Subject: Small six-axis arm for machine builders

Dear design office,

We supply handling units to builders of assembly and test machines, who fit them into their own cells. They keep asking for a small six-axis industrial arm that picks parts up, turns them over and places them. We expect to sell about 1,000 a year, in the middle of the market: price matters, but a stopped line costs more.

The arm must carry 3 kg, gripper included, with its centre of gravity 100 mm in front of the tool flange. Reckon the load at 3 g. Reach is 642 mm from the waist axis to the wrist centre. From waist to flange the axes must turn at 220, 160, 220, 350, 350 and 550°/s or more. The waist needs at least 150° each way, and the flange 300°. A taught point must repeat within ±0.03 mm.

Tools fit ISO 9409-1-31.5-4-M5. Our tables have four M8 threads on 205 x 160 mm. The foot and its connectors, without plugs, get 300 x 300 mm of table. Stay under 45 kg, with points for a hoist.

Our controller stands in its own cabinet, with amplifiers for 200 V AC servo motors and a 24 V supply. Its cables must unplug at the arm, and no motor wiring may run outside the arm, where it would snag. Grippers need five switched air outputs and four sensor signals. Air comes at 6 bar in 4 mm hose.

The halls are dry but dusty. When power fails, the arm must stay where it is, and after four weeks switched off it must still know its position. If control is lost at full speed with full load, it must not tear its wiring or break its structure. Wearing parts may be renewed afterwards.

Kind regards

**Design reasoning**

**What 3 kg at 642 mm asks**

The load's centre lies 185 mm from the wrist centre: 85 mm to the flange and 100 mm beyond it. At 3 g the load pulls with 3 × 3 × 9.81 = 88 N. Repeatability is the hardest target. One arc minute of play at the waist moves a flange 727 mm away by 727 × 0.00029 = 0.21 mm, 3.5 times the 0.06 mm that ±0.03 spans.

**Where the shoulder axis stands**

If waist and shoulder axes met, the links alone would have to span 642 mm, and the load would hang 827 mm from the shoulder. I set the shoulder 95 mm ahead of the waist. The upper arm is then 245 mm. The forearm runs 270 mm to the wrist, 135 mm above the elbow axis. Reach is 95 + 245 + √(270² + 135²) = 642 mm, and the load's lever at the shoulder falls to 732 mm.

**One beam, on the left**

A forked upper arm would need a second beam outside the shoulder's drum, whose end is 129 mm right of the centre plane. Crossed roller bearings in the gears take tilting moments, so one beam on the left is enough. It is a cast channel about 104 mm wide, closed by a 2 mm cover. Its walls and floor give a section modulus of about 36 cm³, so the shoulder's peak of 433 N m causes about 12 MPa. The price is twist: some 160 N of links and load hang about 90 mm beside the beam. That sag costs accuracy, but it is the same each time a point is revisited.

**Gears without play, bored for the wiring**

Planetary reducers are cheaper, but the arc-minute sum rules them out. All six axes get bought strain wave units. In J1 to J4 they are hollow, and the wiring runs along the axis. A motor in line would close that bore, so motors stand beside the gears and drive them by toothed belts. The motor plates slide in slots to tension them.

**What each axis needs and gets**

Total reductions are 137, 173, 135, 85, 83 and 50. At 250, 187, 250, 412, 412 and 660°/s the motors turn at 5,400 to 5,840 rpm, under their 6,000 limit. Torques below allow 70% efficiency and the gears' own ratings. Continuous torque is rated at 3,000 rpm, so top speed is for short moves.

- J1, 400 W, gives 122 N m, 366 at peak. I estimate 6 kg m² stretched out. Reaching 4.4 rad/s in 0.2 s takes about 130 N m, before the rotor's share.
- J2, 400 W, gives 154 N m. The load takes 3 × 9.81 × 0.732 = 22 N m and the links an estimated 60.
- J3, 150 W, gives 44 N m, 96 at peak. It holds an estimated 34 N m. The load at 3 g takes 88 × 0.487 = 43 N m, plus about 20 for the links' weight. What is left is for accelerating the links, and the controller must keep within it.
- J4, 100 W, gives 18.9 N m, 56 at peak. J5, 50 W, gives 9.2, 23 at peak. The load asks 5.4 N m of either, and 16 at 3 g.
- J6, 40 W, gives 4.4 N m, which holds 3 kg up to 4.4 / 29.4 = 0.15 m off its axis.

**A wrist that carries its own motor**

Driving the flange through bevel gears would keep its motor out of the wrist, but brings play back. The 290 g motor goes into the tilting housing instead. Its 88 mm body is centred 2 mm behind the J5 axis, so it hardly loads J5. The housing hangs between the J5 gear and a ball bearing on a hollow steel trunnion, through which the J6 wires pass.

**Six castings, and what closes them**

The links are aluminium A356, heat treated to T6, with walls of mostly 6 mm. They are gravity die cast. Pressure dies can't hold the sand cores of the hollow links, and sand moulds would save the dies but make every casting rougher, 1,000 times a year. The upper arm is an open tray and needs no core. Gear seats and pilots are milled.

Nine flat covers are laser cut from 2 mm aluminium sheet and need no tooling. The forearm's two covers must bulge over the belt drive and the wiring, so they are moulded in ABS. Nose ring, tool flange, trunnion and J1's stop dog and slider are steel C45, turned or milled. Motor plates are laser cut from 4 mm steel.

**Stopping without control**

J1 to J5 meet urethane 1° or a little more past their ranges. At J2 a lug on the upper arm strikes a block 16 x 24 x 40 mm. Its stiffness is 190 × 16 × 24 / 40 = 1.8 kN/mm, so an estimated strike squeezes it 11.3 mm at 20.6 kN. At 80 mm radius that is 1,650 N m, or 1,650 / (2 × 0.16) = 5.2 kN on each of two foot bolts with the arm to the side, and about 6.5 kN on one with it diagonal, against about 21 kN proof load for an M8 of class 8.8. Tightened to three quarters of that, 16 kN, they keep the foot down. The upper arm's beam sees at most 1,650 / 36 = 46 MPa, and yields at about 150.

J1's 340° leave 20° for a dog and its stop, or 39 mm at the dog's 111 mm radius, which is too little for urethane beside them. Its steel dog therefore strikes a slider that moves on a rod between two urethane springs. J6 has no stop, as none of the arm's own wires crosses it. The gripper's hoses and leads do, and only the controller keeps them from winding up. The buyer must still say whether they count as wiring that may not tear; if so, J6 needs a stop, which the model lacks.

**Wires, air and memory**

Two sockets with different keys, two air unions and an earth stud sit behind the base. Inside, fine PTFE-insulated wires and thin screened pairs run loose through the joints, so that each twists by itself. At J1 they take 170° each way in 360 mm.

Five air hoses through the elbow would fill its 17.7 mm guide to nearly 60%. With the five valves on the forearm only supply and return pass, and the bundle is 11.8 mm, or 44%.

Every motor has a spring-applied brake. At J3 it holds 0.48 × 135 = 65 N m. Four lithium cells in the shoulder keep the encoders counting.

**Building and service**

The shoulder, with J1's gear on it, is lowered on to the base and screwed from below. J2's drive, the upper arm and the base harness follow. The elbow is built on the bench with J3 and J4, then come forearm, wrist and the J6 unit. Valves and harnesses go in before the covers. The cells are reached through the shoulder's back cover. J1's motor comes out through the sole, so the arm must be unbolted for it. The belts of J1 to J4 run round the harness, which must be drawn back before one can be changed.

**Check against the brief**

- Load and reach: met by calculation, 3 kg at 642 mm; when holding the load, J3 has the least in hand, 34 of 44 N m.
- Speeds: met, 250, 187, 250, 412, 412 and 660°/s against 220, 160, 220, 350, 350 and 550.
- Travel: met, waist ±170° for 150°, flange ±360° for 300°.
- Repeatability of ±0.03 mm: to be tested.
- Flange and table: met, to the given patterns.
- Table space: met, 268 mm to the sockets' ends by 246 mm, within 300 x 300.
- Mass: met by estimate, 38 kg of 45. Hoist points: a lug, a pad and a threaded hole. An M8 eye bolt takes about 100 kg at 45° (DIN 580); the pad's bracket is still to be designed.
- Connection, air and signals: met, with five valves and four inputs.
- Motor wiring inside: met. The valves' own lead makes a short sleeved loop outside.
- Dust: to be tested. Covers have gaskets, but J2's buffer pockets are open behind and dirt can reach the lug's track. They must be closed before release.
- Power failure: met by calculation for the brakes, 65 N m against 34 at J3 and 1.3 × 173 = 225 against 82 at J2. Four weeks at 1 mA for each encoder takes 6 × 0.001 × 672 = 4 A h from four AA cells of about 2.4 A h each; the true draw is to be tested.
- Loss of control: missed in poses where links meet before a buffer has taken the blow, as only the controller bars them. Before release the buffers of J2 and J3, with J3's origin pin hole, must move inward until no pose that they allow, even when squeezed, brings links together. J2 needs 90° for the full reach, so I estimate that J3 must end near 120°, not 171°, and the wrist centre then comes no nearer the shoulder axis than about 380 mm, against 176 now. The model doesn't have this change yet: its buffers and pin hole are still in their old places. For the gripper's hoses and leads at J6 it is open until the buyer answers. Elsewhere it is to be tested, as the sums treat urethane as linear. Buffers are renewed and gears checked after a full-speed strike. So is J1's stop rod renewed, as I estimate that it bends close to its yield.
- Stopped lines: not shown. The life of gears, belts and bearings and the time for a belt change must be worked out.
- Price: not costed.

Three weak spots remain. J2 reaches −90° only with J3 at 81° or more, and the controller must bar the poses in which links meet. The harness twists hard and is a wearing part, whose life needs a cycling test. The castings need a first-article check for voids.

design.py (build123d, millimetres) builds the pieces and their assembly, and ends with product, the parts list, where each made piece names the folder of its shop programs. Its other words: bodies: what moves as one, the first standing still; joins: how the copies of a body hold; joints: a tree, each at 0 in the pose drawn; couples: gears, screws, belts and cables; order: each copy with the way it comes from, and how far; show: about six seconds of the product at work; stands: false if it is held, hung or bolted down; mounted: what a wall, door or bench holds; part_of: the larger machine; yearly: how many are made in a year; spec: the ratings, loads, sizes and flows of such a product; drives: what moves each axis; tools: tool points with their payload; harnesses: wires and cables with their ends, holds and runs, cut to length. Part 1 of 4:

FILE: design.py
"""Six-axis industrial arm, 3 kg at 642 mm reach, with a valve set on its forearm.

Each link is drawn in its own frame (x forward, y to the robot's left, z up) with its origin on its joint's axis;
forearm and wrist have theirs at the wrist centre.
"""
import math
from functools import cache
from typing import NamedTuple

from build123d import *


# ---------------------------------------------------------------- axes
J2_OFFSET, J2_HEIGHT, UPPER_ARM, ELBOW_OFFSET, FOREARM, WRIST = 95, 350, 245, 135, 270, 85
POSE = {"J1": 0, "J2": -8, "J3": 81, "J4": 0, "J5": 5, "J6": 0}  # the controller's angles; J3 = 90 is a square elbow
# Each joint has its whole range; the controller also bars the poses in which links meet
RANGE = {"J1": (-170, 170), "J2": (-90, 135), "J3": (-20, 171), "J4": (-160, 160), "J5": (-120, 120), "J6": (-360, 360)}
SPEED = {"J1": 250, "J2": 187, "J3": 250, "J4": 412, "J5": 412, "J6": 660}  # degrees a second
OVERRUN = 1  # degrees from the end of a range to its buffer
PAYLOAD = 3
# The encoders are set to their origins with a pin through two links at these angles; J4 and J6 with a level on the valve pad and across two tool screws
ORIGIN = {"J1": 0, "J2": -23, "J3": 170, "J5": 0}

# ---------------------------------------------------------------- common sizes
DRAFT, STOCK, WALL, SHEET = 1.5, 2.5, 6, 2
LEAD_IN, SEAM, ORIGIN_PIN, LUG_D = 0.5, 1.5, 6, 17
EDGE_BREAK = 0.3  # the chamfer on the rims of milled faces and the mouths of their holes; it is cut but not drawn
GASKET_T, GASKET_GAP = 1.5, 1  # closed-cell foam under every cover, free and squeezed
PITCH = {2.5: 0.45, 3: 0.5, 4: 0.7, 5: 0.8, 6: 1.0, 8: 1.25, 10: 1.5, 12: 1.75}
CLEAR = {2.5: 2.9, 3: 3.4, 4: 4.5, 5: 5.5, 6: 6.6, 8: 9, 12: 13}

# ---------------------------------------------------------------- base
FOOT_X, FOOT_WAIST_X, FOOT_PAD_Y, FOOT_CORNER_Y, FOOT_Y, FOOT_H = 117, 112, 64, 98, 122, 15
BOLT_X, BOLT_Y, DOWEL_X, DOWEL_Y = 102.5, 80, 80, 100
FOOT_BOLT_L, FOOT_WASHER_T = 30, 1.6
COLUMN_R, BASE_H = 104, 200
BOX_X, BOX_Y, BOX_H = -128, 60, 150  # connector box
PANEL_W, PANEL_H, PANEL_Z = 108, 118, 84
HATCH_R, BOTTOM_R, BOTTOM_DEPTH = 95, 107, 6
DATUM_X, DATUM_HALF = 42, 20  # the pads on the foot's sides
J1_FACE, J1_STOP_R, J1_STOP_SCREW = 202, 111, 12
DOG_W, DOG_SUNK, DOG_DROP, DOG_CORNER, DOG_PLAY = 18, 8, 10, 5, 0.1  # J1's stop dog and its pocket in the shoulder's sole
DOG_FOOT_HALF, DOG_NOSE_HALF = 12, 5  # degrees

# ---------------------------------------------------------------- shoulder
TURRET_RIM, NECK_X, NECK_Z = 218, 72, 240
DRUM_R, DRUM_END_R, DRUM_END, RING_R, FLARE = 86, 81, -129, 94, (22, 52)
FACET_X = 152
SLOPE, SLOPE_TOP = 42, (36, 419)
BELLY = [(120, 190), (128, 270), (121, 350), (100, 440)]  # the barrel's radius at each height
EYE, EYE_W, EYE_T = (-163, 28, 243), 44, 12  # the lug for an eye bolt
SLING_PAD_Z, SLING_SPOTS = 432, [(60, -112), (82, -112)]  # the pad for a lifting bracket
DRUM_MARKS, MARK_DEPTH = [(15, 63, -54), (5, 10, 62)], 0.8  # shallow cast dishes, the smaller J2's sight mark: diameter, angle from the top, y
ARM_FACE = 70  # where the upper arm sits on the J2 and J3 gears

# ---------------------------------------------------------------- upper arm
BEAM_HALF, BEAM_IN, ARM_OUT, HUB_OUT_R, HEAD_OUT_R, ARM_WEB = 52, 75, 112, 76, 62, 12

# ---------------------------------------------------------------- elbow
ELBOW_R, ELBOW_END_R, ELBOW_END, ELBOW_RING_R, ELBOW_FLARE = 68, 65, -102, 73, (48, 60)
BLOCK_FRONT, BLOCK_REAR, BLOCK_TOP, BLOCK_EAVE, BLOCK_HALF, BLOCK_ROOF = 32, -112, 202, 191, 60, 42
BLOCK_CHIN, BLOCK_STEP = 73, 4  # the block's front stands proud of its waist on the drum
BLOCK_FLOOR = 30  # behind the drum; it passes over the shoulder's lug as the arm leans back
COLLAR_R, COLLAR_END, J4_FACE = 57, 46, 58

# ---------------------------------------------------------------- forearm and wrist
FORE_REAR, FORE_REAR_HALF, FORE_TIP, FORE_TIP_HALF, FORE_NOSE = -206, 61, 36, 48, 51
FORK_IN, FORK_OUT, FORK_R, COVER_DEPTH, COVER_WALL = 41, 51, 90, 25, 2.5
WRIST_REAR, WRIST_FRONT, WRIST_TOP, WRIST_BOTTOM, WRIST_HALF, WRIST_BOSS = -66, 50, 52, -50, 36, 39.5
NOSE_T, NOSE_D, NOSE_END, NOSE_STEP_D, NOSE_STEP_END = 5, 74, 73, 54, 77
FLANGE_D, FLANGE_CIRCLE, FLANGE_RECESS, J6_FACE = 40, 31.5, 20, 71  # ISO 9409-1-31.5-4-M5

# ---------------------------------------------------------------- valve set
MANIFOLD_X, MANIFOLD_Z, MANIFOLD_W, MANIFOLD_L, MANIFOLD_H = -145, 64, 54, 120, 27
VALVE_PITCH, VALVE_H, VALVES = 17, 30, 5
VALVE_PAD = MANIFOLD_Z - 3


# ---------------------------------------------------------------- drives
class Gear(NamedTuple):
    """A strain wave gear unit along z: its casing sits on z = 0 and its output faces +z."""
    size: int
    d: float
    height: float
    reach: float  # seat to output face
    pilot: float
    circle: float
    screw: float
    screws: int
    ring: float  # the output ring
    out_circle: float
    spigot: float
    shaft: float
    bore: float
    post_circle: float
    post_screw: float
    pilot_h: float
    grams: int

    @property
    def wall(self):
        """The thickness of the wall that it is screwed to."""
        return self.pilot_h + 4


class Stop(NamedTuple):
    """A lug on the upper arm runs in a rebate round the gear, and strikes a urethane block in a pocket at each end."""
    gear: Gear
    width: float  # of the rebate
    depth: float
    lug_at: float  # degrees from the arm's line
    lug_half: float  # degrees
    buffer: tuple  # width, height and length
    stroke: float
    bulge: float  # room beside a buffer

    @property
    def r(self):
        return (self.gear.d + 1 + self.width) / 2


class Motor(NamedTuple):
    """An AC servo motor: its face is z = 0 and its shaft points to +z."""
    watts: int
    square: float
    stator: float
    brake: float
    encoder: float
    boss: float
    circle: float
    screw: float
    shaft: float
    shaft_length: float
    rotor: float
    brake_nm: float
    grams: int


class Belt(NamedTuple):
    """An HTD belt stage: pitch, length, and the teeth of the gear's and the motor's pulley."""
    pitch: int
    length: int
    large: int
    small: int

    def tip(self, teeth):
        return teeth * self.pitch / math.pi - {3: 0.76, 5: 1.14}[self.pitch]

    @property
    def ratio(self):
        return self.large / self.small

    @property
    def centres(self):
        straight = self.length - (self.large + self.small) * self.pitch / 2
        return (straight + math.sqrt(straight ** 2 - 2 * ((self.large - self.small) * self.pitch / math.pi) ** 2)) / 4


# The gear units come greased and sealed, with flanges and shafts to the robot maker's drawing; teeth and inner bearings are left out
GEAR_32 = Gear(32, 144, 26, 36, 100, 132, 5, 12, 114, 100, 70, 45, 36, 84, 5, 6, 3600)
GEAR_20 = Gear(20, 93, 21, 30, 74, 84, 4, 8, 72, 60, 46, 28, 22, 62, 4, 4, 1150)
GEAR_17 = Gear(17, 76, 6, 23, 62, 69, 3, 8, 42, 27, 14, 8, 0, 0, 0, 21, 560)  # a short cup; its whole body is its pilot
MOTOR_400 = Motor(400, 60, 72, 30, 20, 50, 70, 4, 14, 16, 32, 1.3, 1700)
MOTOR_150 = Motor(150, 40, 69, 28, 18, 30, 46, 3, 8, 16, 20, 0.48, 780)
MOTOR_100 = Motor(100, 40, 57, 28, 18, 30, 46, 3, 8, 16, 20, 0.32, 660)
MOTOR_50 = Motor(50, 40, 44, 28, 18, 30, 46, 3, 8, 25, 20, 0.32, 530)
MOTOR_40 = Motor(40, 28, 50, 22, 16, 20, 33, 2.5, 6, 16, 15, 0.16, 290)
BELT_LARGE, BELT_SMALL, BELT_WRIST = Belt(5, 255, 36, 21), Belt(3, 168, 40, 24), Belt(3, 339, 40, 24)
GEAR_RATIO = {"J1": 80, "J2": 100, "J3": 80, "J4": 50, "J5": 50, "J6": 50}
GEAR_RATING = {"J1": (153, 395), "J2": (178, 433), "J3": (44, 96), "J4": (33, 73), "J5": (11, 23), "J6": (5.4, 18)}  # N m without end, and at peak
EFFICIENCY = 0.7
GROOVE = {3: (1.9, 1.3, 0.3), 5: (3.2, 2.2, 0.5)}  # width, depth and tip radius of HTD 3M and 5M grooves
SPIGOT_H, POST_L, PLATE_T = 4, 20, 4
BELT_Z, MOTOR_Z = -13, -POST_L - PLATE_T  # from the feet of the posts
PULLEY_HUB, PULLEY_FLANGE, PULLEY_TEETH, BELT_W = 7, 1, 11, 9
POST_ANGLES = (60, 180, 300)
J1_RING_TURN, J3_SINK = 15, 3  # J1's ring screws stand between the posts; J3's ring is let into the upper arm
J2_MOTOR_TURN, J3_MOTOR_TURN, J4_MOTOR_TURN = 235, 105, 90  # where each motor stands about its axis
J5_SEAT, J5_MOTOR_Y, J5_WALL = 48, 42, 7
J6_CASING_D, J6_FLANGE_T, J6_RING_D, J6_SPIGOT_D, J6_CIRCLE = 48, 8, 38, 12, 30
# The stops take an overrun at full speed with 3 kg, while peak torque and weight go on pushing. Urethane: 190 MPa at 70 Shore D, 60 at 95 Shore A.
#   J2: 45 J and 507 N m on 15.4 cm3 give 20.6 kN in 11.3 mm; 23 MPa in the lug, 80 in the land between the pockets.
#   J3: 14 J and 130 N m on 5.4 cm3 give 9.6 kN in 5.9 mm; 42 MPa in the lug.
#   J4: 5.6 J and 56 N m on 2.1 cm3 give 4.1 kN in 4.7 mm; 80 MPa in the lug.
#   J5: 2.6 J and 23 N m on 0.8 cm3 give 2.7 kN in 4.7 mm; 260 MPa in the hardened pin.
STOPS = {"J2": Stop(GEAR_32, 15.5, 24, 40, 26, (16, 24, 40), 11, 4.5), "J3": Stop(GEAR_20, 15, 19, 0, 18, (12, 18, 25), 6, 3.2)}
LUG_PLAY, LUG_ROOT, REBATE_CORNER = 1, 1, 8  # round a lug; its root radius; where a rebate runs out in its pockets
J4_STOP_X, J4_STOP_R, J4_LUG_HALF, J4_BUFFER_D, J4_BUFFER_H, J4_BUFFER_FOOT = 54.5, 67, 6, 16, 12, 3
J5_STOP_R, J5_PIN, J5_PIN_L, J5_TRACK_DEPTH, J5_BUFFER = 28, 8, 18, 7, (7, 7, 16)
PRESS, BOND = 0.02, 0.04  # interference of a pressed pin; play for retaining compound


# ================================================================ planes and patterns
def top(z, x=0, y=0):
    return Plane((x, y, z), (1, 0, 0), (0, 0, 1))


def under(z, x=0, y=0):
    return Plane((x, y, z), (1, 0, 0), (0, 0, -1))


def right(y, x=0, z=0):
    """Faces the robot's right; a point on it is (x, z)."""
    return Plane((x, y, z), (1, 0, 0), (0, -1, 0))


def left(y, x=0, z=0):
    """Faces the robot's left; a point on it is (z, x), so that its angles are the joint's."""
    return Plane((x, y, z), (0, 0, 1), (0, 1, 0))


def front(x, y=0, z=0):
    return Plane((x, y, z), (0, 1, 0), (1, 0, 0))


def rear(x, y=0, z=0):
    return Plane((x, y, z), (0, -1, 0), (-1, 0, 0))


def polar(r, angle, about=(0, 0)):
    return about[0] + r * math.cos(math.radians(angle)), about[1] + r * math.sin(math.radians(angle))


def radial(r, z, angle):
    """A plane on a round face, looking outward."""
    return Plane((*polar(r, angle), z), (0, 0, 1), (*polar(1, angle), 0))


def circle_of(d, count, start=0):
    return [polar(d / 2, start + 360 * k / count) for k in range(count)]


def corners(a, b, about=(0, 0)):
    return [(about[0] + i * a, about[1] + j * b) for i, j in ((-1, -1), (1, -1), (1, 1), (-1, 1))]


def lean(depth):
    return depth * math.tan(math.radians(DRAFT))


# ================================================================ features
def outline(points, r=0, mode=Mode.ADD):
    """In a sketch: a polygon with round corners."""
    turning = sum(a[0] * b[1] - b[0] * a[1] for a, b in zip(points, [*points[1:], points[0]]))
    with BuildSketch(mode=Mode.PRIVATE) as shape:
        Polygon(*(points if turning > 0 else points[::-1]), align=None)
        if r:
            fillet(shape.vertices(), r)
    add(shape.sketch, mode=mode)


def drafted(sketch, plane, height, taper=0, mode=Mode.ADD, both=False):
    """In a part: extrudes a sketch from its plane, with walls that lean in by taper."""
    with BuildPart(mode=Mode.PRIVATE) as body:
        extrude(sketch, height, dir=plane.z_dir)
        if taper:
            draft(body.faces().filter_by(plane, reverse=True), Plane(plane.origin, z_dir=plane.z_dir * height), taper)
        if both:
            mirror(about=plane)
    add(body.part, mode=mode)


def prism(plane, points, height, r=0, taper=0, mode=Mode.ADD, both=False):
    with BuildSketch(plane) as sketch:
        outline(points, r)
    drafted(sketch.sketch, plane, height, taper, mode, both)


def boss(plane, d, height, spots=((0, 0),), taper=0, mode=Mode.ADD):
    for group in [[spot] for spot in spots] if taper else [spots]:
        with BuildSketch(plane) as sketch:
            with Locations(*group):
                Circle(d / 2)
        drafted(sketch.sketch, plane, height, taper, mode)


def turned(plane, profile, mode=Mode.ADD):
    """Revolves (radius, height) points about the plane's normal."""
    with BuildSketch(Plane(plane.origin, plane.x_dir, -plane.y_dir)) as sketch:
        outline(profile)
    revolve(sketch.sketch, Axis(plane.origin, plane.z_dir), mode=mode)


class Flat(NamedTuple):
    """A milled face: all that stands above the plane within the outline goes."""
    name: str
    plane: Plane
    area: list
    r: float = 11
    rise: float = 8

    def cut(self):
        prism(self.plane, self.area, self.rise, self.r, mode=Mode.SUBTRACT)


class Seat(NamedTuple):
    """A round recess or bore from the plane down; a fit is bored to IT7 and has a lead-in."""
    name: str
    plane: Plane
    d: float
    depth: float
    fit: bool = False

    def cut(self):
        r, c = self.d / 2, LEAD_IN
        mouth = [(r, -c), (r + c, 0)] if self.fit else [(r, 0)]
        turned(self.plane, [(0, -self.depth), (r, -self.depth), *mouth, (0, 0)], Mode.SUBTRACT)


class BackFace(NamedTuple):
    """A round seat on the far side of a wall, cut through the bore."""
    name: str
    plane: Plane
    d: float
    depth: float

    def cut(self):
        boss(self.plane, self.d, -self.depth, mode=Mode.SUBTRACT)


class Holes(NamedTuple):
    """Drilled, spot-faced, reamed or tapped holes. A blind one is drilled a little deeper than it is tapped or reamed."""
    name: str
    plane: Plane
    spots: list
    d: float
    depth: float
    kind: str = "drill"
    through: bool = False

    @property
    def drill(self):
        return round(self.d - 0.2, 1) if self.kind == "ream" else round(self.d - (PITCH[self.d] if self.kind == "tap" else 0), 2)

    @property
    def drill_depth(self):
        return self.depth + (2 * PITCH[self.d] if self.kind == "tap" else 1 if self.kind == "ream" else 0)

    def cut(self):
        boss(self.plane, self.d, -self.depth, self.spots, mode=Mode.SUBTRACT)
        if self.drill_depth > self.depth and not self.through:
            boss(self.plane, self.drill, -self.drill_depth, self.spots, mode=Mode.SUBTRACT)

    def places(self, lift=0):
        return [self.plane.location * Pos(*spot, lift) for spot in self.spots]


class Track(NamedTuple):
    """The arc in which a stop pin or lug runs."""
    name: str
    plane: Plane
    r: float
    start: float
    end: float
    width: float
    depth: float
    corner: float

    def cut(self):
        extrude(sector(self.plane, self.r, self.width, self.start, self.end, self.corner), -self.depth, dir=self.plane.z_dir, mode=Mode.SUBTRACT)


def sector(plane, r, width, start, end, corner):
    with BuildSketch(plane) as sketch:
        with BuildLine():
            outer, inner = CenterArc((0, 0), r + width / 2, start, end - start), CenterArc((0, 0), r - width / 2, start, end - start)
            Line(outer @ 1, inner @ 1)
            Line(inner @ 0, outer @ 0)
        make_face()
        fillet(sketch.vertices(), corner)
    return sketch.sketch


class LuggedFace(NamedTuple):
    """A round face that is milled all about a stop lug."""
    name: str
    plane: Plane
    d: float
    stop: Stop

    @property
    def height(self):
        return SEAM + self.stop.depth - LUG_PLAY

    @property
    def middle(self):
        return 90 - self.stop.lug_at

    def lug(self, stock=0):
        half = self.stop.lug_half + math.degrees(stock / self.stop.r)
        return sector(self.plane, self.stop.r, self.stop.width - 2 * (LUG_PLAY - stock), self.middle - half, self.middle + half, LEAD_IN + stock)

    def cut(self):
        with BuildPart(mode=Mode.PRIVATE) as chips:
            boss(self.plane, self.d + 2, self.height + 2 * STOCK)
            extrude(self.lug(), self.height, dir=self.plane.z_dir, mode=Mode.SUBTRACT)
            floor = chips.faces().sort_by(Axis(self.plane.origin, self.plane.z_dir))[0]
            fillet(floor.inner_wires()[0].edges(), LUG_ROOT)
        add(chips.part, mode=Mode.SUBTRACT)


def sweep_of(joint, middle, half, sense=1):
    """The arc that a lug or pin sweeps from buffer to buffer; it stands at middle when the joint is at zero."""
    low, high = sorted(middle + sense * angle for angle in RANGE[joint])
    return low - OVERRUN - half, high + OVERRUN + half


def stop_track(joint, plane, middle, sense=1):
    """The rebate, the two buffer pockets, and the planes on which the buffers stand: square to the lug's face at the end of its stroke."""
    stop = STOPS[joint]
    (width, _, length), inner = stop.buffer, stop.r - stop.width / 2 + LUG_PLAY
    ends, pockets, seats = sweep_of(joint, middle, stop.lug_half, sense), [], []
    for s, end in zip((-1, 1), ends):
        mouth = Plane(plane.location * Rot(0, 0, end + s * math.degrees(math.asin(stop.stroke / inner))) * Pos(inner + width / 2, s * (length / 2 - stop.stroke)))
        area = corners(width / 2 + 2 * stop.bulge, length / 2 + stop.bulge, (-stop.bulge, -s * stop.bulge))
        pockets.append(Flat("buffer pocket", mouth.offset(-stop.depth), area, stop.bulge, stop.depth))
        seats.append(mouth.offset(-stop.depth))
    run = sweep_of(joint, middle, stop.lug_half + math.degrees(REBATE_CORNER / stop.r), sense)
    return Track(f"{joint} stop track", plane, stop.r - REBATE_CORNER / 2, *run, stop.width + REBATE_CORNER, stop.depth, REBATE_CORNER), pockets, seats


def ear(plane, root, r, angle, height):
    """In a part: a lug that stands out from radius root, round a pin hole at radius r."""
    with BuildSketch(plane) as sketch:
        with Locations(polar((root + r) / 2, angle)):
            SlotCenterToCenter(r - root, LUG_D, rotation=angle)
    extrude(sketch.sketch, height)


def machine(features):
    for feature in features:
        feature.cut()


# ================================================================ base
DECK, DECK_T = top(J1_FACE - GEAR_32.reach), 10  # J1's gear stands on it upside down
PANEL, PANEL_WINDOW = rear(BOX_X, z=PANEL_Z), corners(PANEL_W / 2 - 11, PANEL_H / 2 - 11)
LEDGE, TIE_SCREW_X = under(58, y=76), -10  # carries the harness
J1_SEAL_D, J1_SEAL_DEPTH, J1_ORIGIN = 190, 4, (83, 258)
# J1's stop dog strikes a steel slider, which runs on a rod between two urethane springs; the rod ties the two ears together, so both take the blow
STOP_ROD, STOP_ROD_D, STOP_ROD_L, STOP_SPRING, SLIDER_L, SLIDER_W = (-116, 173), 12, 110, (13.5, 32, 25), 35, 25
STOP_EAR_IN, STOP_EAR_SEAT, STOP_EAR_FOOT, STOP_EAR_TOP = 41.3, 54, BOX_H - 2, 190
STOP_EAR_OUT = BOX_Y - lean(STOP_EAR_FOOT + STOCK)  # flush with the connector box
ROD_HEAD_D, ROD_HEAD_H, ROD_KEY, ROD_THREAD, ROD_THREAD_L = 18, 9, 6, 10, 16  # the rod is a shoulder screw ISO 7379
ROD_HEAD_WASHER, ROD_NUT_WASHER = (13, 24, 2.5), (10.5, 20, 2)  # ISO 7089 M12 and M10


def foot_sketch():
    with BuildSketch(top(-STOCK)) as foot:
        with BuildLine():
            for s in (1, -1):
                ThreePointArc((s * FOOT_X, s * FOOT_CORNER_Y), (0, s * FOOT_Y), (-s * FOOT_X, s * FOOT_CORNER_Y))
                end = [(FOOT_X, FOOT_CORNER_Y), (FOOT_X, FOOT_PAD_Y + 3), (FOOT_WAIST_X, FOOT_PAD_Y - 3)]
                Polyline(*[(s * x, y) for x, y in end], *[(s * x, -y) for x, y in end[::-1]])
        make_face()
        fillet(foot.vertices(), 5)
    return foot.sketch


@cache
def base_skin():
    crown = COLUMN_R - lean(BASE_H - FOOT_H)
    with BuildPart() as skin:
        drafted(foot_sketch(), top(-STOCK), FOOT_H + STOCK, 2 * DRAFT)
        fillet(skin.edges().group_by(Axis.Z)[-1], 2)
        turned(top(0), [(0, FOOT_H), (COLUMN_R, FOOT_H), (crown, BASE_H + STOCK), (0, BASE_H + STOCK)])
        fillet([e for e in skin.edges().filter_by(GeomType.CIRCLE) if abs(e.radius - COLUMN_R) < 0.1], 5)
        prism(top(-STOCK), [(BOX_X - 5.8, -BOX_Y), (-60, -BOX_Y), (-60, BOX_Y), (BOX_X - 5.8, BOX_Y)], BOX_H + STOCK, 7, DRAFT)  # connector box
        fillet([e for e in skin.edges(Select.NEW) if e.center().Z > 0], 4)
        for s in (1, -1):
            prism(top(STOP_EAR_FOOT), [(x, s * y) for x, y in ((BOX_X + 0.5, STOP_EAR_IN), (-76, STOP_EAR_IN), (-76, STOP_EAR_OUT), (BOX_X + 0.5, STOP_EAR_OUT))],
                  STOP_EAR_TOP - STOP_EAR_FOOT, 4, DRAFT)
            prism(top(-STOCK), corners(DATUM_HALF, 6, (DATUM_X, s * (FOOT_Y - 5))), FOOT_H, 2, DRAFT)
        well = crown - WALL - 1
        deck = DECK.origin.Z + STOCK
        turned(top(0), [(0, deck), (well - 6, deck), (well - 1.5, deck + 4), (well, BASE_H + 5), (0, BASE_H + 5)], Mode.SUBTRACT)
        prism(top(deck - 1).rotated((0, 0, J1_ORIGIN[1])), corners(10, 7, (J1_ORIGIN[0] + 3, 0)), BASE_H - deck - 1, 4, DRAFT)
    return skin.part


@cache
def base_room():
    ceiling = DECK.origin.Z - DECK_T
    inner, seat = COLUMN_R - WALL, GEAR_32.ring / 2
    with BuildPart() as room:
        turned(top(0), [(0, -20), (HATCH_R - 1, -20), (HATCH_R, -STOCK), (HATCH_R, FOOT_H + 2), (inner, FOOT_H + 8), (inner - lean(ceiling - FOOT_H), ceiling - 6),
                        (inner - 10, ceiling), (seat - 0.5, ceiling), (seat - 2, ceiling - STOCK), (0, ceiling - STOCK)])
        prism(PANEL.offset(10), PANEL_WINDOW, -80, 8)
        prism(PANEL.offset(-14), corners(BOX_Y - WALL - 4, 64, (0, -5)), -60, 8)
        prism(LEDGE, corners(14, 18, (-4, -10)), -7, 4, -DRAFT, Mode.SUBTRACT)
        prism(BASE_EARTH_HOLE.plane, corners(8, 18, (0, 10)), -7, 4, -DRAFT, Mode.SUBTRACT)
    return room.part


BASE_GEAR_HOLES = Holes("J1 ring screws", DECK, circle_of(GEAR_32.out_circle, GEAR_32.screws, J1_RING_TURN), CLEAR[GEAR_32.screw], DECK_T, through=True)
BASE_EARTH_HOLE = Holes("earth screw", under(LEDGE.origin.Z, y=-LEDGE.origin.Y), [(0, 0)], 4, 7, "tap", True)
STOP_ROD_HOLE = Holes("stop rod", right(-STOP_EAR_OUT), [STOP_ROD], STOP_ROD_D, 2 * STOP_EAR_OUT, "ream", True)
FOOT_HOLES = Holes("foot bolts", top(FOOT_H - 1), corners(BOLT_X, BOLT_Y), CLEAR[8], FOOT_H - 1, through=True)
BOTTOM_HOLES = Holes("bottom plate screws", under(BOTTOM_DEPTH), circle_of(HATCH_R + BOTTOM_R, 6, 30), 4, 8, "tap")
PANEL_HOLES = Holes("panel screws", PANEL, [(i * (PANEL_W / 2 - 5), j * (PANEL_H / 2 - 6)) for i in (-1, 1) for j in (-1, 0, 1)], 4, 8, "tap")
LEDGE_HOLE = Holes("tie mount screw", LEDGE, [(TIE_SCREW_X, 0)], 4, 7, "tap", True)
BASE_CUTS = [
    Flat("sole", under(0), corners(170, 160)),
    Seat("bottom plate recess", under(0), 2 * BOTTOM_R + 1, BOTTOM_DEPTH),
    BOTTOM_HOLES, LEDGE_HOLE, BASE_EARTH_HOLE,
    Flat("crown", top(BASE_H), corners(160, 150)),
    Seat("J1 seal seat", top(BASE_H), J1_SEAL_D, J1_SEAL_DEPTH),
    Seat("J1 ring seat", DECK.offset(4), GEAR_32.ring + 6, 4),
    Seat("J1 ring pilot", DECK, GEAR_32.spigot, DECK_T + 4, True),
    BackFace("J1 screw seat", DECK.offset(-DECK_T), GEAR_32.ring, 4),
    BASE_GEAR_HOLES,
    Holes("J1 motor posts", DECK, [polar(GEAR_32.post_circle / 2, a) for a in POST_ANGLES], GEAR_32.post_screw, DECK_T, "tap", True),
    Holes("origin pin hole", top(BASE_H - J1_SEAL_DEPTH), [polar(*J1_ORIGIN)], ORIGIN_PIN, 10, "ream"),
    *[Seat("foot spot face", top(FOOT_H + 1, *spot), 20, 2) for spot in FOOT_HOLES.spots],
    FOOT_HOLES,
    Holes("foot dowel holes", under(0), [(DOWEL_X, -DOWEL_Y), (DOWEL_X, DOWEL_Y)], 6, FOOT_H, "ream", True),
    Flat("panel face", PANEL, corners(100, 130), rise=9),
    PANEL_HOLES,
    *[Seat("stop ear spot face", side, ROD_HEAD_WASHER[1] + 2, STOP_EAR_OUT - STOP_EAR_SEAT) for side in (right(-STOP_EAR_OUT, *STOP_ROD), left(STOP_EAR_OUT, *STOP_ROD))],
]


def make_base():
    with BuildPart() as base:
        add(base_skin())
        add(base_room(), mode=Mode.SUBTRACT)
        machine([*BASE_CUTS, STOP_ROD_HOLE])
    return base.part


SLIDER_LOW, SLIDER_STEP, SLIDER_TOP = (z - STOP_ROD[1] for z in (BOX_H + 1, STOP_EAR_TOP, J1_FACE - 1))
FINGER_HALF = math.floor(J1_STOP_R * math.sin(math.radians(RANGE["J1"][1] + OVERRUN + DOG_NOSE_HALF)))
SLIDER_CUTS = [*[Flat("step", top(SLIDER_STEP), corners(40, 12, (0, s * (FINGER_HALF + 12))), 6.5, SLIDER_TOP - SLIDER_STEP) for s in (1, -1)],
               Holes("bore", right(-SLIDER_L / 2), [(0, 0)], STOP_ROD_D + 0.2, SLIDER_L, through=True)]


def make_stop_slider():
    with BuildPart() as slider:
        prism(top(SLIDER_LOW), corners(SLIDER_W / 2, SLIDER_L / 2), SLIDER_TOP - SLIDER_LOW)
        machine(SLIDER_CUTS)
    return slider.part


# ================================================================ shoulder
J2_AT = (J2_OFFSET, J2_HEIGHT)
J2_SEAT = left(ARM_FACE - GEAR_32.reach, *J2_AT)
J2_RING = left(ARM_FACE - SEAM, *J2_AT)
BACK = Plane((SLOPE_TOP[0], 0, SLOPE_TOP[1]), (math.cos(math.radians(SLOPE)), 0, math.sin(math.radians(SLOPE))),
             (-math.sin(math.radians(SLOPE)), 0, math.cos(math.radians(SLOPE))))
BACK_COVER = [(-2, -122), (-2, 22), (-62, 22), (-82, 62), (-143, 62), (-148, 20), (-148, -84), (-128, -104), (-76, -114), (-66, -122)]
BACK_WINDOW = [(-20, -100), (-20, 9), (-70, 6), (-88, 48), (-135, 48), (-135, -76), (-122, -90), (-70, -100)]
SIDE_TAIL = [(88, 270), (30, 257), (-18, 280), (-18, 350), (36, 404)]  # the side cover behind the drum
FLOOR_Z, DECK_Z = J1_FACE + GEAR_32.wall, J1_FACE + 7
J2_ORIGIN, J3_ORIGIN = (106, -29), (88, 141)  # radius and angle of the pin holes in the upper arm's lugs
J2_SQUEEZE, J2_BACKING_R = 8, 103  # degrees that a buffer gives at most; the metal round the track and its pockets


def on_slope(x, lift=0):
    return x, SLOPE_TOP[1] + (x - SLOPE_TOP[0]) * math.tan(math.radians(SLOPE)) + lift / math.cos(math.radians(SLOPE))


def side_cover_sketch(plane, inset=0):
    with BuildSketch(plane) as cover:
        with BuildLine():
            arc = CenterArc(J2_AT, DRUM_END_R - 1, -78, 213)
            Polyline(arc @ 0, *SIDE_TAIL[1:-1], arc @ 1)
        make_face()
        outline(corners(50, 100, (FACET_X + 49, J2_HEIGHT)), mode=Mode.SUBTRACT)
        fillet([v for v in cover.vertices() if v.X < 32], 25)
        if inset:
            offset(amount=-inset, kind=Kind.INTERSECTION)
    return cover.sketch


def turret_sketch(inset=0):
    """Half the section of the barrel that turns on the base."""
    with BuildSketch(front(0)) as turret:
        with BuildLine():
            belly = Spline(*[(r - inset, z) for r, z in BELLY])
            Polyline(belly @ 0, (0, 190), (0, 440), belly @ 1)
        make_face()
        if inset:
            outline([(-1, 180), (140, 180), (140, DECK_Z), (79, DECK_Z), (74, FLOOR_Z), (-1, FLOOR_Z)], mode=Mode.SUBTRACT)
            fillet([v for v in turret.vertices() if v.X > 100 and v.Y < 300], 4)
    return turret.sketch


def facet(inset):
    """The drum's front corner is cut at 45 degrees, to stay within the waist's sweep."""
    x = FACET_X - inset * math.sqrt(2)
    prism(top(250), [(x - 30, DRUM_END - 30), (x + 60, DRUM_END - 30), (x + 60, DRUM_END + 60)], 200, mode=Mode.SUBTRACT)


def scoop(inset):
    """The back is hollowed for the elbow's drum, as it stands with J2 hard on its rear buffer"""
    z, x = polar(UPPER_ARM, RANGE["J2"][0] - OVERRUN - J2_SQUEEZE, J2_AT[::-1])
    r = ELBOW_R + 3 + inset
    turned(left(0, x, z), [(0, -140), (r + lean(140), -140), (r, 0), (r + 14, 140), (0, 140)], Mode.SUBTRACT)


@cache
def shoulder_skin():
    sole, lift, flank = J1_FACE - STOCK - 3, STOCK + 3, ARM_FACE - 4
    with BuildPart() as skin:
        revolve(turret_sketch(), Axis.Z)
        prism(right(0), [(-135, sole), (130, sole), (130, TURRET_RIM - 3), (NECK_X, NECK_Z), (NECK_X, 400), on_slope(SLOPE_TOP[0] - 4, lift), on_slope(-135, lift)],
              135, taper=DRAFT, both=True, mode=Mode.INTERSECT)
        prism(front(-140), [(flank, 254), (140, 240), (140, 460), (flank, 460)], 280, 8, mode=Mode.SUBTRACT)  # room for the upper arm
        turned(left(0, *J2_AT), [(0, DRUM_END - STOCK), (DRUM_END_R, DRUM_END - STOCK), (DRUM_R, FLARE[0]), (RING_R, FLARE[1]),
                                 (RING_R, ARM_FACE - SEAM + STOCK), (0, ARM_FACE - SEAM + STOCK)])
        prism(right(0), [(108, 268), (29, 251), (-23, 276), on_slope(-23, lift - 1), on_slope(SLOPE_TOP[0] - 1, lift - 1), (62, 429), (108, 400)],
              STOCK - DRUM_END, 8, DRAFT)
        prism(right(0), [on_slope(0, lift - 1), on_slope(SLOPE_TOP[0] - 1, lift - 1), (62, 429), (80, 380)], -FLARE[0] - 8, 8, DRAFT)
        prism(top(SLING_PAD_Z), corners(29, 16, (75, DRUM_END + 15)), -16, 4, -3)
        scoop(0)
        x, _, z = EYE
        prism(right(0), [(x - 9, z), (x - 9, z - EYE_T), (-112, z - EYE_T), (-112, z)], -EYE_W, 4, DRAFT)
        facet(0)
        for d, angle, y in DRUM_MARKS:
            r = RING_R if y > FLARE[1] else DRUM_R - (DRUM_R - DRUM_END_R) * (FLARE[0] - y) / (FLARE[0] - DRUM_END + STOCK)
            dish = [(0, -MARK_DEPTH), (d / 2 - 2, -MARK_DEPTH), (d / 2 + 2, MARK_DEPTH), (0, MARK_DEPTH)]
            turned(Plane(left(0, *J2_AT).location * radial(r, y, angle).location), dish, Mode.SUBTRACT)
        ear(left(FLARE[1] + 2, *J2_AT), RING_R - 8, J2_ORIGIN[0], J2_ORIGIN[1] + ORIGIN["J2"], ARM_FACE - SEAM + STOCK - FLARE[1] - 2)
    return skin.part


@cache
def shoulder_room():
    seat, bore = J2_SEAT.origin.Y, GEAR_32.pilot / 2 - STOCK
    with BuildPart() as room:
        revolve(turret_sketch(WALL), Axis.Z)
        prism(right(0), [(-135, 190), (94, 190), (94, NECK_Z - 18), (NECK_X - 8, NECK_Z - 5), (NECK_X - 8, 390), on_slope(SLOPE_TOP[0], -9), on_slope(-135, -9)],
              135, 5, both=True, mode=Mode.INTERSECT)
        prism(front(-140), [(ARM_FACE - 4 - WALL, 248), (140, 233), (140, 460), (ARM_FACE - 4 - WALL, 460)], 280, 12, mode=Mode.SUBTRACT)
        scoop(WALL + 1)
        floor = J2_RING.origin.Y - STOPS["J2"].depth - WALL
        turned(left(0, *J2_AT), [(0, seat - GEAR_32.wall), (GEAR_32.d / 2 + WALL + 4, seat - GEAR_32.wall), (J2_BACKING_R, floor), (J2_BACKING_R, ARM_OUT), (0, ARM_OUT)], Mode.SUBTRACT)
        with BuildPart():
            turned(left(0, *J2_AT), [(0, DRUM_END + 13), (DRUM_END_R - WALL - 3, DRUM_END + 13), (DRUM_END_R - WALL, DRUM_END + 17),
                                     (DRUM_R - WALL, seat - GEAR_32.wall - 4), (DRUM_R - WALL - 4, seat - GEAR_32.wall), (0, seat - GEAR_32.wall)])
            prism(right(0), [(100, 277), (30, 261), (-13, 282), on_slope(-13, -10), on_slope(SLOPE_TOP[0], -10), (100, 400)], -DRUM_END - 13, 8)
            facet(WALL)
            boss(top(SLING_PAD_Z), 15, -17, SLING_SPOTS, mode=Mode.SUBTRACT)
        extrude(side_cover_sketch(right(DRUM_END + 16), 11), 40)
        prism(BACK.offset(-12), BACK_WINDOW, 36, 8)
        well = GEAR_32.d / 2 - 2
        turned(left(0, *J2_AT), [(0, 0), (bore, 0), (bore, seat + STOCK), (well, seat + STOCK), (well, ARM_FACE + 20), (0, ARM_FACE + 20)])
        boss(top(J1_FACE - 25), 2 * bore, 50)
    return room.part


SHOULDER_FLOOR_HOLES = Holes("J1 gear screws", under(J1_FACE), circle_of(GEAR_32.circle, GEAR_32.screws), GEAR_32.screw, GEAR_32.wall, "tap", True)
SHOULDER_GEAR_HOLES = Holes("J2 gear screws", J2_SEAT, circle_of(GEAR_32.circle, GEAR_32.screws, J2_MOTOR_TURN), GEAR_32.screw, GEAR_32.wall, "tap", True)
SIDE_HOLES = Holes("side cover screws", right(DRUM_END), [(23, 381), (77, 421), (144, 397), (144, 303), (86, 273), (38, 264), (-11, 287)], 4, 10, "tap")
BACK_HOLES = Holes("back cover screws", BACK, [*[(-9, y) for y in range(-113, 16, 32)], (-62, 14), (-90, 55), (-137, 55), (-143, -10), (-143, -78), (-112, -100), (-56, -113)], 4, 11, "tap", True)
J1_STOP_HOLE = Holes("J1 stop screw", under(J1_FACE), [(J1_STOP_R, 0)], CLEAR[J1_STOP_SCREW], TURRET_RIM - J1_FACE, through=True)
DOG_POCKET = Track("stop dog pocket", under(J1_FACE), J1_STOP_R, -DOG_FOOT_HALF, DOG_FOOT_HALF, DOG_W, DOG_SUNK, DOG_CORNER)
BOARD_SEAT, BOARD_HALF = Plane((-48.5, 0, FLOOR_Z), (-1, 0, 0), (0, 0, 1)), (34, 47)  # battery board; its screws lie under the back window
BOARD_SPOTS = corners(8.5, BOARD_HALF[1] - 4.5, (-3.5, 0))
BOARD_HOLES = Holes("battery board standoffs", under(J1_FACE, BOARD_SEAT.origin.X), [(-x, y) for x, y in BOARD_SPOTS], 3, GEAR_32.wall, "tap", True)
SHOULDER_EARTH_HOLE = Holes("earth screw", under(J1_FACE, -42, -74), [(0, 0)], 4, DECK_Z - J1_FACE, "tap", True)
# An eye bolt in the lug, a bracket on the pad and an eye bolt in the upper arm's head take three slings; in the pose drawn the centre of mass hangs under the last two
LIFTING_HOLES = [Holes("eye bolt", top(EYE[2]), [EYE[:2]], 8, EYE_T, "tap", True), Holes("lifting bracket", top(SLING_PAD_Z), SLING_SPOTS, 6, 10, "tap")]
J2_TRACK, J2_POCKETS, J2_BUFFER_SEATS = stop_track("J2", J2_RING, STOPS["J2"].lug_at)
SHOULDER_CUTS = [
    Flat("sole", under(J1_FACE), corners(170, 170)),
    Seat("J1 gear pilot", under(J1_FACE), GEAR_32.pilot, GEAR_32.wall + 1, True),
    SHOULDER_FLOOR_HOLES,
    BackFace("J1 stop screw seat", under(TURRET_RIM, J1_STOP_R + 22), 63, 12),
    J1_STOP_HOLE, DOG_POCKET, BOARD_HOLES, SHOULDER_EARTH_HOLE,
    Holes("J1 origin pin hole", under(J1_FACE), [polar(J1_ORIGIN[0], ORIGIN["J1"] - J1_ORIGIN[1])], ORIGIN_PIN, DECK_Z - J1_FACE, "ream", True),
    Flat("ring face", J2_RING, corners(106, 118, (10, 0)), rise=4),
    Seat("J2 gear seat", J2_RING, GEAR_32.d + 1, GEAR_32.reach - SEAM),
    Seat("J2 gear pilot", J2_SEAT, GEAR_32.pilot, GEAR_32.wall + 1, True),
    SHOULDER_GEAR_HOLES,
    J2_TRACK, *J2_POCKETS,
    Holes("J2 origin pin hole", J2_RING, [polar(J2_ORIGIN[0], J2_ORIGIN[1] + ORIGIN["J2"])], ORIGIN_PIN, ARM_FACE - FLARE[1] - 3, "ream", True),
    Flat("side cover face", right(DRUM_END), corners(140, 140, (70, 345)), rise=4),
    SIDE_HOLES,
    Flat("back cover face", BACK, [(24, -160), (24, 44), (-50, 44), (-62, 90), (-190, 90), (-190, -160)], 10.5),
    BACK_HOLES,
]


def make_shoulder():
    with BuildPart() as shoulder:
        add(shoulder_skin())
        add(shoulder_room(), mode=Mode.SUBTRACT)
        machine([*SHOULDER_CUTS, *LIFTING_HOLES])
    return shoulder.part


DOG_THREAD = Holes("stop screw", top(DOG_SUNK), [(0, 0)], J1_STOP_SCREW, DOG_SUNK + DOG_DROP, "tap", True)


def dog_sketch(half):
    half -= math.degrees(DOG_PLAY / J1_STOP_R)
    return sector(top(0, -J1_STOP_R), J1_STOP_R, DOG_W - 2 * DOG_PLAY, -half, half, DOG_CORNER - DOG_PLAY)


def make_stop_dog():
    """Its nose strikes the slider, and its foot hands the blow to the ends of the pocket; the screw only holds it in"""
    with BuildPart() as dog:
        extrude(dog_sketch(DOG_FOOT_HALF), DOG_SUNK, dir=(0, 0, 1))
        extrude(dog_sketch(DOG_NOSE_HALF), DOG_DROP, dir=(0, 0, -1))
        machine([DOG_THREAD])
    return dog.part


# ================================================================ upper arm
ARM_FLOOR = ARM_FACE + ARM_WEB
ARM_LUGS, LUG_H = [polar(*J2_ORIGIN), polar(*J3_ORIGIN, (UPPER_ARM, 0))], 24  # pin holes for setting the origins of J2 and J3
ARM_GEAR_FACES = [LuggedFace("J2 gear face", right(ARM_FACE), 2 * RING_R, STOPS["J2"]), LuggedFace("J3 gear face", right(ARM_FACE, z=UPPER_ARM), 2 * ELBOW_RING_R, STOPS["J3"])]


def arm_sketch(plane, inset):
    with BuildSketch(plane) as arm:
        Circle(HUB_OUT_R - inset)
        with Locations((UPPER_ARM, 0)):
            Circle(HEAD_OUT_R - inset)
        with Locations((UPPER_ARM / 2, 0)):
            Rectangle(UPPER_ARM, 2 * (BEAM_HALF - 1 - inset))
        fillet([v for v in arm.vertices() if 0 < v.X < UPPER_ARM], 15)
    return arm.sketch


@cache
def upper_arm_skin():
    inside, outside = ARM_FACE - STOCK, ARM_OUT + STOCK
    with BuildPart() as skin:
        for z, r, crown in ((0, RING_R, HUB_OUT_R), (UPPER_ARM, ELBOW_RING_R, HEAD_OUT_R)):
            turned(left(0, z=z), [(0, inside), (r - 0.4, inside), (r, BEAM_IN), (r - 0.3, BEAM_IN + 6), (crown + 1, ARM_OUT - 8), (crown + 0.5, outside), (0, outside)])
        prism(left(BEAM_IN), corners(UPPER_ARM / 2, BEAM_HALF + 0.5, (UPPER_ARM / 2, 0)), outside - BEAM_IN, taper=DRAFT)
        fillet([e for e in skin.edges(Select.NEW) if abs(e.center().X) > BEAM_HALF - 5 and BEAM_IN + 1 < e.center().Y < outside - 1], 4)
        boss(left(BEAM_IN), LUG_D, LUG_H, ARM_LUGS, DRAFT)
        drafted(arm_sketch(left(outside), 10), left(outside), ARM_FLOOR + STOCK - outside, DRAFT, Mode.SUBTRACT)
        fillet(skin.edges(Select.LAST).group_by(Axis.Y)[0], 4)
        prism(left(ARM_FLOOR + STOCK), corners(58, 35, (128, 0)), BEAM_IN + WALL - ARM_FLOOR - STOCK, 12, 30, Mode.SUBTRACT)
        for z, gear in ((0, GEAR_32), (UPPER_ARM, GEAR_20)):
            bore = gear.spigot / 2 - STOCK
            turned(left(BEAM_IN, z=z), [(0, -12), (bore + 0.6, -12), (bore, 0), (bore + 0.6, 12), (0, 12)], Mode.SUBTRACT)
        boss(left(BEAM_IN + 2), 14, 14, [*RAIL_SPOTS, ARM_EARTH], 5)
        for face in ARM_GEAR_FACES:
            drafted(face.lug(STOCK), face.plane, face.height + STOCK, DRAFT)
            fillet(skin.edges(Select.NEW), 2)
    return skin.part


RAIL_SPOTS, RAIL_Y = [(105, -30), (153, 30)], 88  # cable rail
ARM_EARTH = (104, 28)
ARM_J2_HOLES = Holes("J2 output screws", right(ARM_FACE), circle_of(GEAR_32.out_circle, GEAR_32.screws), CLEAR[GEAR_32.screw], ARM_WEB, through=True)
ARM_J3_HOLES = Holes("J3 output screws", right(ARM_FACE + J3_SINK, z=UPPER_ARM), circle_of(GEAR_20.out_circle, GEAR_20.screws), CLEAR[GEAR_20.screw], ARM_WEB - J3_SINK, through=True)
ARM_COVER_HOLES = Holes("arm cover screws", left(ARM_OUT), [*[(z, s * (BEAM_HALF - 6)) for s in (-1, 1) for z in range(68, 209, 35)],
                                                            *[polar(HUB_OUT_R - 5, a) for a in (90, 135, 180, 225, 270)],
                                                            *[polar(HEAD_OUT_R - 5, a, (UPPER_ARM, 0)) for a in (-70, 0, 70)]], 4, 8, "tap")
RAIL_HOLES = Holes("cable rail screws", left(RAIL_Y), RAIL_SPOTS, 4, 8, "tap")
ARM_FLANK = Plane((BEAM_HALF + 0.5, BEAM_IN, 0), (*polar(1, 90 + DRAFT), 0), (*polar(1, DRAFT), 0))
ARM_CLAMP_HOLES = Holes("hose clamp screws", ARM_FLANK, [(27, 76), (27, 91)], 4, 7, "tap")  # for the user's hoses
ARM_EYE_HOLE = Holes("eye bolt", Plane(Pos(0, BEAM_IN + 3, UPPER_ARM) * Rot(0, 20, 0) * Pos(0, 0, ELBOW_RING_R)), [(0, 0)], 8, 14, "tap")
ARM_EARTH_HOLE = RAIL_HOLES._replace(name="earth screw", spots=[ARM_EARTH])
ARM_ORIGIN_HOLES = Holes("origin pin holes", right(BEAM_IN), [(x, z) for z, x in ARM_LUGS], ORIGIN_PIN, ARM_OUT + STOCK - BEAM_IN, "ream", True)
UPPER_ARM_CUTS = [
    Flat("cover face", left(ARM_OUT), corners(260, 140, (110, 0)), rise=4),
    Seat("J2 screw seat", left(ARM_FLOOR + 4), GEAR_32.out_circle + 14, 4),
    Seat("J3 screw seat", left(ARM_FLOOR + 4, z=UPPER_ARM), GEAR_20.out_circle + 12, 4),
    Holes("cable rail seats", left(RAIL_Y + 4), [*RAIL_SPOTS, ARM_EARTH], 16, 4, "spot face"),
    ARM_COVER_HOLES, RAIL_HOLES, ARM_EARTH_HOLE,
    *ARM_GEAR_FACES,
    Seat("J2 output pilot", right(ARM_FACE), GEAR_32.spigot, ARM_WEB + 1, True),
    Seat("J3 output seat", right(ARM_FACE, z=UPPER_ARM), GEAR_20.ring + 2, J3_SINK),
    Seat("J3 output pilot", ARM_J3_HOLES.plane, GEAR_20.spigot, ARM_J3_HOLES.depth + 1, True),
    ARM_J2_HOLES, ARM_J3_HOLES,
]


def make_upper_arm():
    with BuildPart() as arm:
        add(upper_arm_skin())
        machine([ARM_ORIGIN_HOLES, *UPPER_ARM_CUTS, ARM_CLAMP_HOLES, ARM_EYE_HOLE])
    return arm.part


# ================================================================ elbow
J3_SEAT, J3_RING = left(ARM_FACE + J3_SINK - GEAR_20.reach), left(ARM_FACE - SEAM)

J4_SEAT, J4_RING = front(J4_FACE - GEAR_20.reach, z=ELBOW_OFFSET), front(COLLAR_END, z=ELBOW_OFFSET)
ELBOW_SIDE, ELBOW_TOP, ELBOW_BACK = right(-BLOCK_HALF - 1), top(BLOCK_TOP, -38), rear(BLOCK_REAR, z=146)
ELBOW_SIDE_COVER = [(-110, 187), (28, 187), (28, 85), (-24, 85), (-42, 68), (-70, 35), (-88, 35), (-110, 68)]
ELBOW_WINDOW = [(-98, 174), (12, 174), (12, 98), (-30, 98), (-52, 80), (-80, 52), (-98, 74)]
TOP_COVER, REAR_COVER = (60, 40), (44, 55)  # half sizes
TOP_WINDOW, REAR_WINDOW = corners(TOP_COVER[0] - 14, TOP_COVER[1] - 12), corners(REAR_COVER[0] - 12, REAR_COVER[1] - 8)
J3_EAR_AT, J3_EAR_Y = J3_ORIGIN[1] - ORIGIN["J3"] + 90, 58


def j4_anvil():
    """A tooth under the collar; J4's buffers meet its flanks squarely."""
    turn, reach = 180 - RANGE["J4"][1] - OVERRUN, J4_LUG_HALF + J4_BUFFER_H
    tip, root = (polar(reach, 180 + turn, polar(J4_STOP_R + s * (J4_BUFFER_D / 2 + 1), turn - 90, (0, ELBOW_OFFSET))) for s in (-1, 1))
    half, nose, collar = math.ceil(root[0]), FOREARM + FORE_REAR - 3, ELBOW_OFFSET - COLLAR_R
    flank = [tip, root, (half, root[1] - 4), (half, 30)]
    with BuildPart() as anvil:
        prism(right(0), [(20, 44), (48, 44), (nose, root[1] - 2), (nose, collar), (20, collar)], half, 3, DRAFT, both=True)
        prism(front(0), [*flank, *[(-y, z) for y, z in flank[::-1]]], 80, 1, mode=Mode.INTERSECT)
        prism(right(0), [(20, 44), (COLLAR_END - 1, 44), (COLLAR_END - 1, collar + 5), (20, collar + 5)], half + 2, 0, DRAFT, both=True)
    return anvil.part


@cache
def elbow_skin():
    face, back, roof = BLOCK_FRONT + 1.5, BLOCK_REAR - STOCK - 1.5, BLOCK_TOP + STOCK + 1
    with BuildPart() as skin:
        prism(right(0), [(face - BLOCK_STEP, 0), (face - BLOCK_STEP, BLOCK_CHIN - BLOCK_STEP), (face, BLOCK_CHIN), (face, roof), (back, roof), (back, 64),
                         (-87, BLOCK_FLOOR - 1), (-66, BLOCK_FLOOR + 1), (-60, -10)], BLOCK_HALF, 5, DRAFT, both=True)
        fillet([e for e in skin.edges() if abs(e.center().Y) > BLOCK_HALF - 0.5], 2)
        for s in (1, -1):
            prism(front(-130), [(s * (BLOCK_HALF + 18), BLOCK_EAVE - 11), (s * (BLOCK_ROOF - 18), BLOCK_TOP + 11), (s * (BLOCK_HALF + 18), BLOCK_TOP + 11)], 180, mode=Mode.SUBTRACT)
        prism(right(-BLOCK_HALF + 2), ELBOW_SIDE_COVER, 3 + STOCK, 6, 3)
        turned(left(0), [(0, ELBOW_END - STOCK), (ELBOW_END_R, ELBOW_END - STOCK), (ELBOW_R, 0), (ELBOW_R, ELBOW_FLARE[0]), (ELBOW_RING_R, ELBOW_FLARE[1]),
                         (ELBOW_RING_R, ARM_FACE - SEAM + STOCK), (0, ARM_FACE - SEAM + STOCK)])
        fillet(skin.edges(Select.NEW), 2)
        turned(front(0, z=ELBOW_OFFSET), [(0, BLOCK_FRONT - 5), (COLLAR_R, BLOCK_FRONT - 5), (COLLAR_R, COLLAR_END + STOCK - 0.5), (0, COLLAR_END + 3 * STOCK)])
        fillet(skin.edges(Select.NEW), 2)
        ear(left(J3_EAR_Y), ELBOW_R - 4, J3_ORIGIN[0], J3_EAR_AT, ARM_FACE - SEAM + STOCK - J3_EAR_Y)
        add(j4_anvil())
    return skin.part


@cache
def elbow_room():
    bore, well = GEAR_20.pilot / 2 - STOCK, GEAR_20.d / 2 - 2
    seat, wall = J3_SEAT.origin.Y, J4_SEAT.origin.X - GEAR_20.wall
    with BuildPart() as room:
        prism(right(0), [(wall, 0), (wall, BLOCK_TOP - 8), (BLOCK_REAR + 8, BLOCK_TOP - 8), (BLOCK_REAR + 8, 60), (-84, BLOCK_FLOOR + 6), (-40, BLOCK_FLOOR + 9), (-25, 0)],
              BLOCK_HALF - WALL, 6, both=True)
        for s in (1, -1):
            prism(front(-130), [(s * (BLOCK_HALF + 18), BLOCK_EAVE - 18), (s * (BLOCK_ROOF - 18), BLOCK_TOP + 4), (s * (BLOCK_HALF + 18), BLOCK_TOP + 4)], 180, mode=Mode.SUBTRACT)
        floor = J3_RING.origin.Y - STOPS["J3"].depth - WALL  # the stop track keeps a whole wall toward the room
        turned(left(0), [(0, seat - GEAR_20.wall), (ELBOW_R - 8, seat - GEAR_20.wall), (ELBOW_R, floor), (ELBOW_R + 2, BLOCK_HALF), (0, BLOCK_HALF)], Mode.SUBTRACT)
        with BuildPart():
            turned(left(0), [(0, ELBOW_END - 22), (ELBOW_END_R - 6, ELBOW_END - 22), (ELBOW_END_R - 5, ELBOW_END), (ELBOW_R - 5.5, 0), (ELBOW_R - 5.5, seat - GEAR_20.wall - 4),
                             (ELBOW_R - 9.5, seat - GEAR_20.wall), (bore, seat - GEAR_20.wall), (bore, seat + STOCK), (well, seat + STOCK), (well, ARM_FACE + 20), (0, ARM_FACE + 20)])
            boss(right(ELBOW_END - STOCK), 12, -18, DRUM_HOLES.spots, mode=Mode.SUBTRACT)
        turned(J4_SEAT, [(0, -14), (bore, -14), (bore, STOCK), (well, STOCK), (well, 40), (0, 40)])
        prism(ELBOW_SIDE.offset(-10), ELBOW_WINDOW, 28, 8, DRAFT)
        prism(ELBOW_TOP.offset(-12), TOP_WINDOW, 34, 8)
        prism(ELBOW_BACK.offset(-12), REAR_WINDOW, 34, 8)
    return room.part


ELBOW_J3_HOLES = Holes("J3 gear screws", J3_SEAT, circle_of(GEAR_20.circle, GEAR_20.screws, J3_MOTOR_TURN), GEAR_20.screw, GEAR_20.wall, "tap", True)
ELBOW_J4_HOLES = Holes("J4 gear screws", J4_SEAT, circle_of(GEAR_20.circle, GEAR_20.screws, J4_MOTOR_TURN), GEAR_20.screw, GEAR_20.wall, "tap", True)
DRUM_HOLES = Holes("drum cover screws", right(ELBOW_END), circle_of(2 * ELBOW_END_R - 13, 4, 30), 4, 8, "tap")
ELBOW_SIDE_HOLES = Holes("side cover screws", ELBOW_SIDE, [(-104, 180), (23, 180), (23, 91), (-43, 77), (-78, 42), (-104, 107)], 4, 9, "tap")
ELBOW_TOP_HOLES = Holes("top cover screws", ELBOW_TOP, corners(TOP_COVER[0] - 9, TOP_COVER[1] - 6), 4, 8, "tap", True)
ELBOW_BACK_HOLES = Holes("rear cover screws", ELBOW_BACK, corners(REAR_COVER[0] - 6, REAR_COVER[1] - 14), 4, 8, "tap", True)
ELBOW_EARTH_HOLE = Holes("earth screw", J3_SEAT, [polar(GEAR_20.circle / 2, J3_MOTOR_TURN + 112.5)], 4, GEAR_20.wall, "tap", True)
J3_TRACK, J3_POCKETS, J3_BUFFER_SEATS = stop_track("J3", J3_RING, STOPS["J3"].lug_at + 90, -1)
ELBOW_CUTS = [
    Flat("ring face", J3_RING, corners(120, 120), rise=4),
    Seat("J3 gear seat", J3_RING, GEAR_20.d + 1, GEAR_20.reach - SEAM - J3_SINK),
    Seat("J3 gear pilot", J3_SEAT, GEAR_20.pilot, GEAR_20.wall + 1, True),
    ELBOW_J3_HOLES, ELBOW_EARTH_HOLE, J3_TRACK, *J3_POCKETS,
    Holes("origin pin hole", J3_RING, [polar(J3_ORIGIN[0], J3_EAR_AT)], ORIGIN_PIN, J3_RING.origin.Y - J3_EAR_Y, "ream", True),
    Flat("drum cover face", right(ELBOW_END), corners(110, 110), rise=4),
    Flat("side cover face", ELBOW_SIDE, [(-140, 215), (60, 215), (60, 72), (-22, 72), (-62, 36), (-76, 5), (-140, 5)], rise=4),
    DRUM_HOLES, ELBOW_SIDE_HOLES,
    Flat("rear cover face", ELBOW_BACK, corners(110, 130)),
    ELBOW_BACK_HOLES,
    Seat("collar face", J4_RING.offset(4), 2 * COLLAR_R + 3, 4),
    Seat("J4 gear seat", J4_RING, GEAR_20.d + 1, COLLAR_END - J4_SEAT.origin.X),
    Seat("J4 gear pilot", J4_SEAT, GEAR_20.pilot, GEAR_20.wall + 1, True),
    ELBOW_J4_HOLES,
    Flat("top cover face", ELBOW_TOP, corners(120, 100)),
    ELBOW_TOP_HOLES,
]


def make_elbow():
    with BuildPart() as elbow:
        add(elbow_skin())
        add(elbow_room(), mode=Mode.SUBTRACT)
        machine(ELBOW_CUTS)
    return elbow.part


# ================================================================ forearm
NECK_END, ROOT, ROOT_WALL = COLLAR_END + SEAM - FOREARM, J4_FACE - FOREARM, 12
J5_MOTOR_X = -BELT_WRIST.centres
BAY = [(ROOT + ROOT_WALL + 2, -44), (-170, -54), (-104, -51), (-98, -30), (-98, 30), (-104, 51), (-170, 54), (ROOT + ROOT_WALL + 2, 44)]
COVER_SPOTS = [*[(x, s * z) for x, z in ((-185, 53), (-86, 49.5)) for s in (1, -1)], (44, 0)]
DRIVER_WAY = 69  # through the web behind the wrist, to the J4 screws
CHEEK_MOUNT, J5_ORIGIN = right(-FORK_OUT, -68, 24), (32, 0)


def forearm_sketch(plane, back=FORE_REAR, back_half=FORE_REAR_HALF, tip=FORE_TIP, tip_half=FORE_TIP_HALF, nose=FORE_NOSE, inset=0, radii=(7, 18)):
    """The forearm seen from the side: it narrows toward a bowed nose."""
    with BuildSketch(plane) as side:
        with BuildLine():
            ends = [(tip - inset, s * (tip_half - inset)) for s in (-1, 1)]
            ThreePointArc(ends[0], (nose - inset, 0), ends[1])
            Polyline(ends[1], (back + inset, back_half - inset), (back + inset, inset - back_half), ends[0])
        make_face()
        fillet([v for v in side.vertices() if v.X > 0], radii[1] - inset)
        fillet([v for v in side.vertices() if v.X < -100], radii[0] - inset)
    return side.sketch
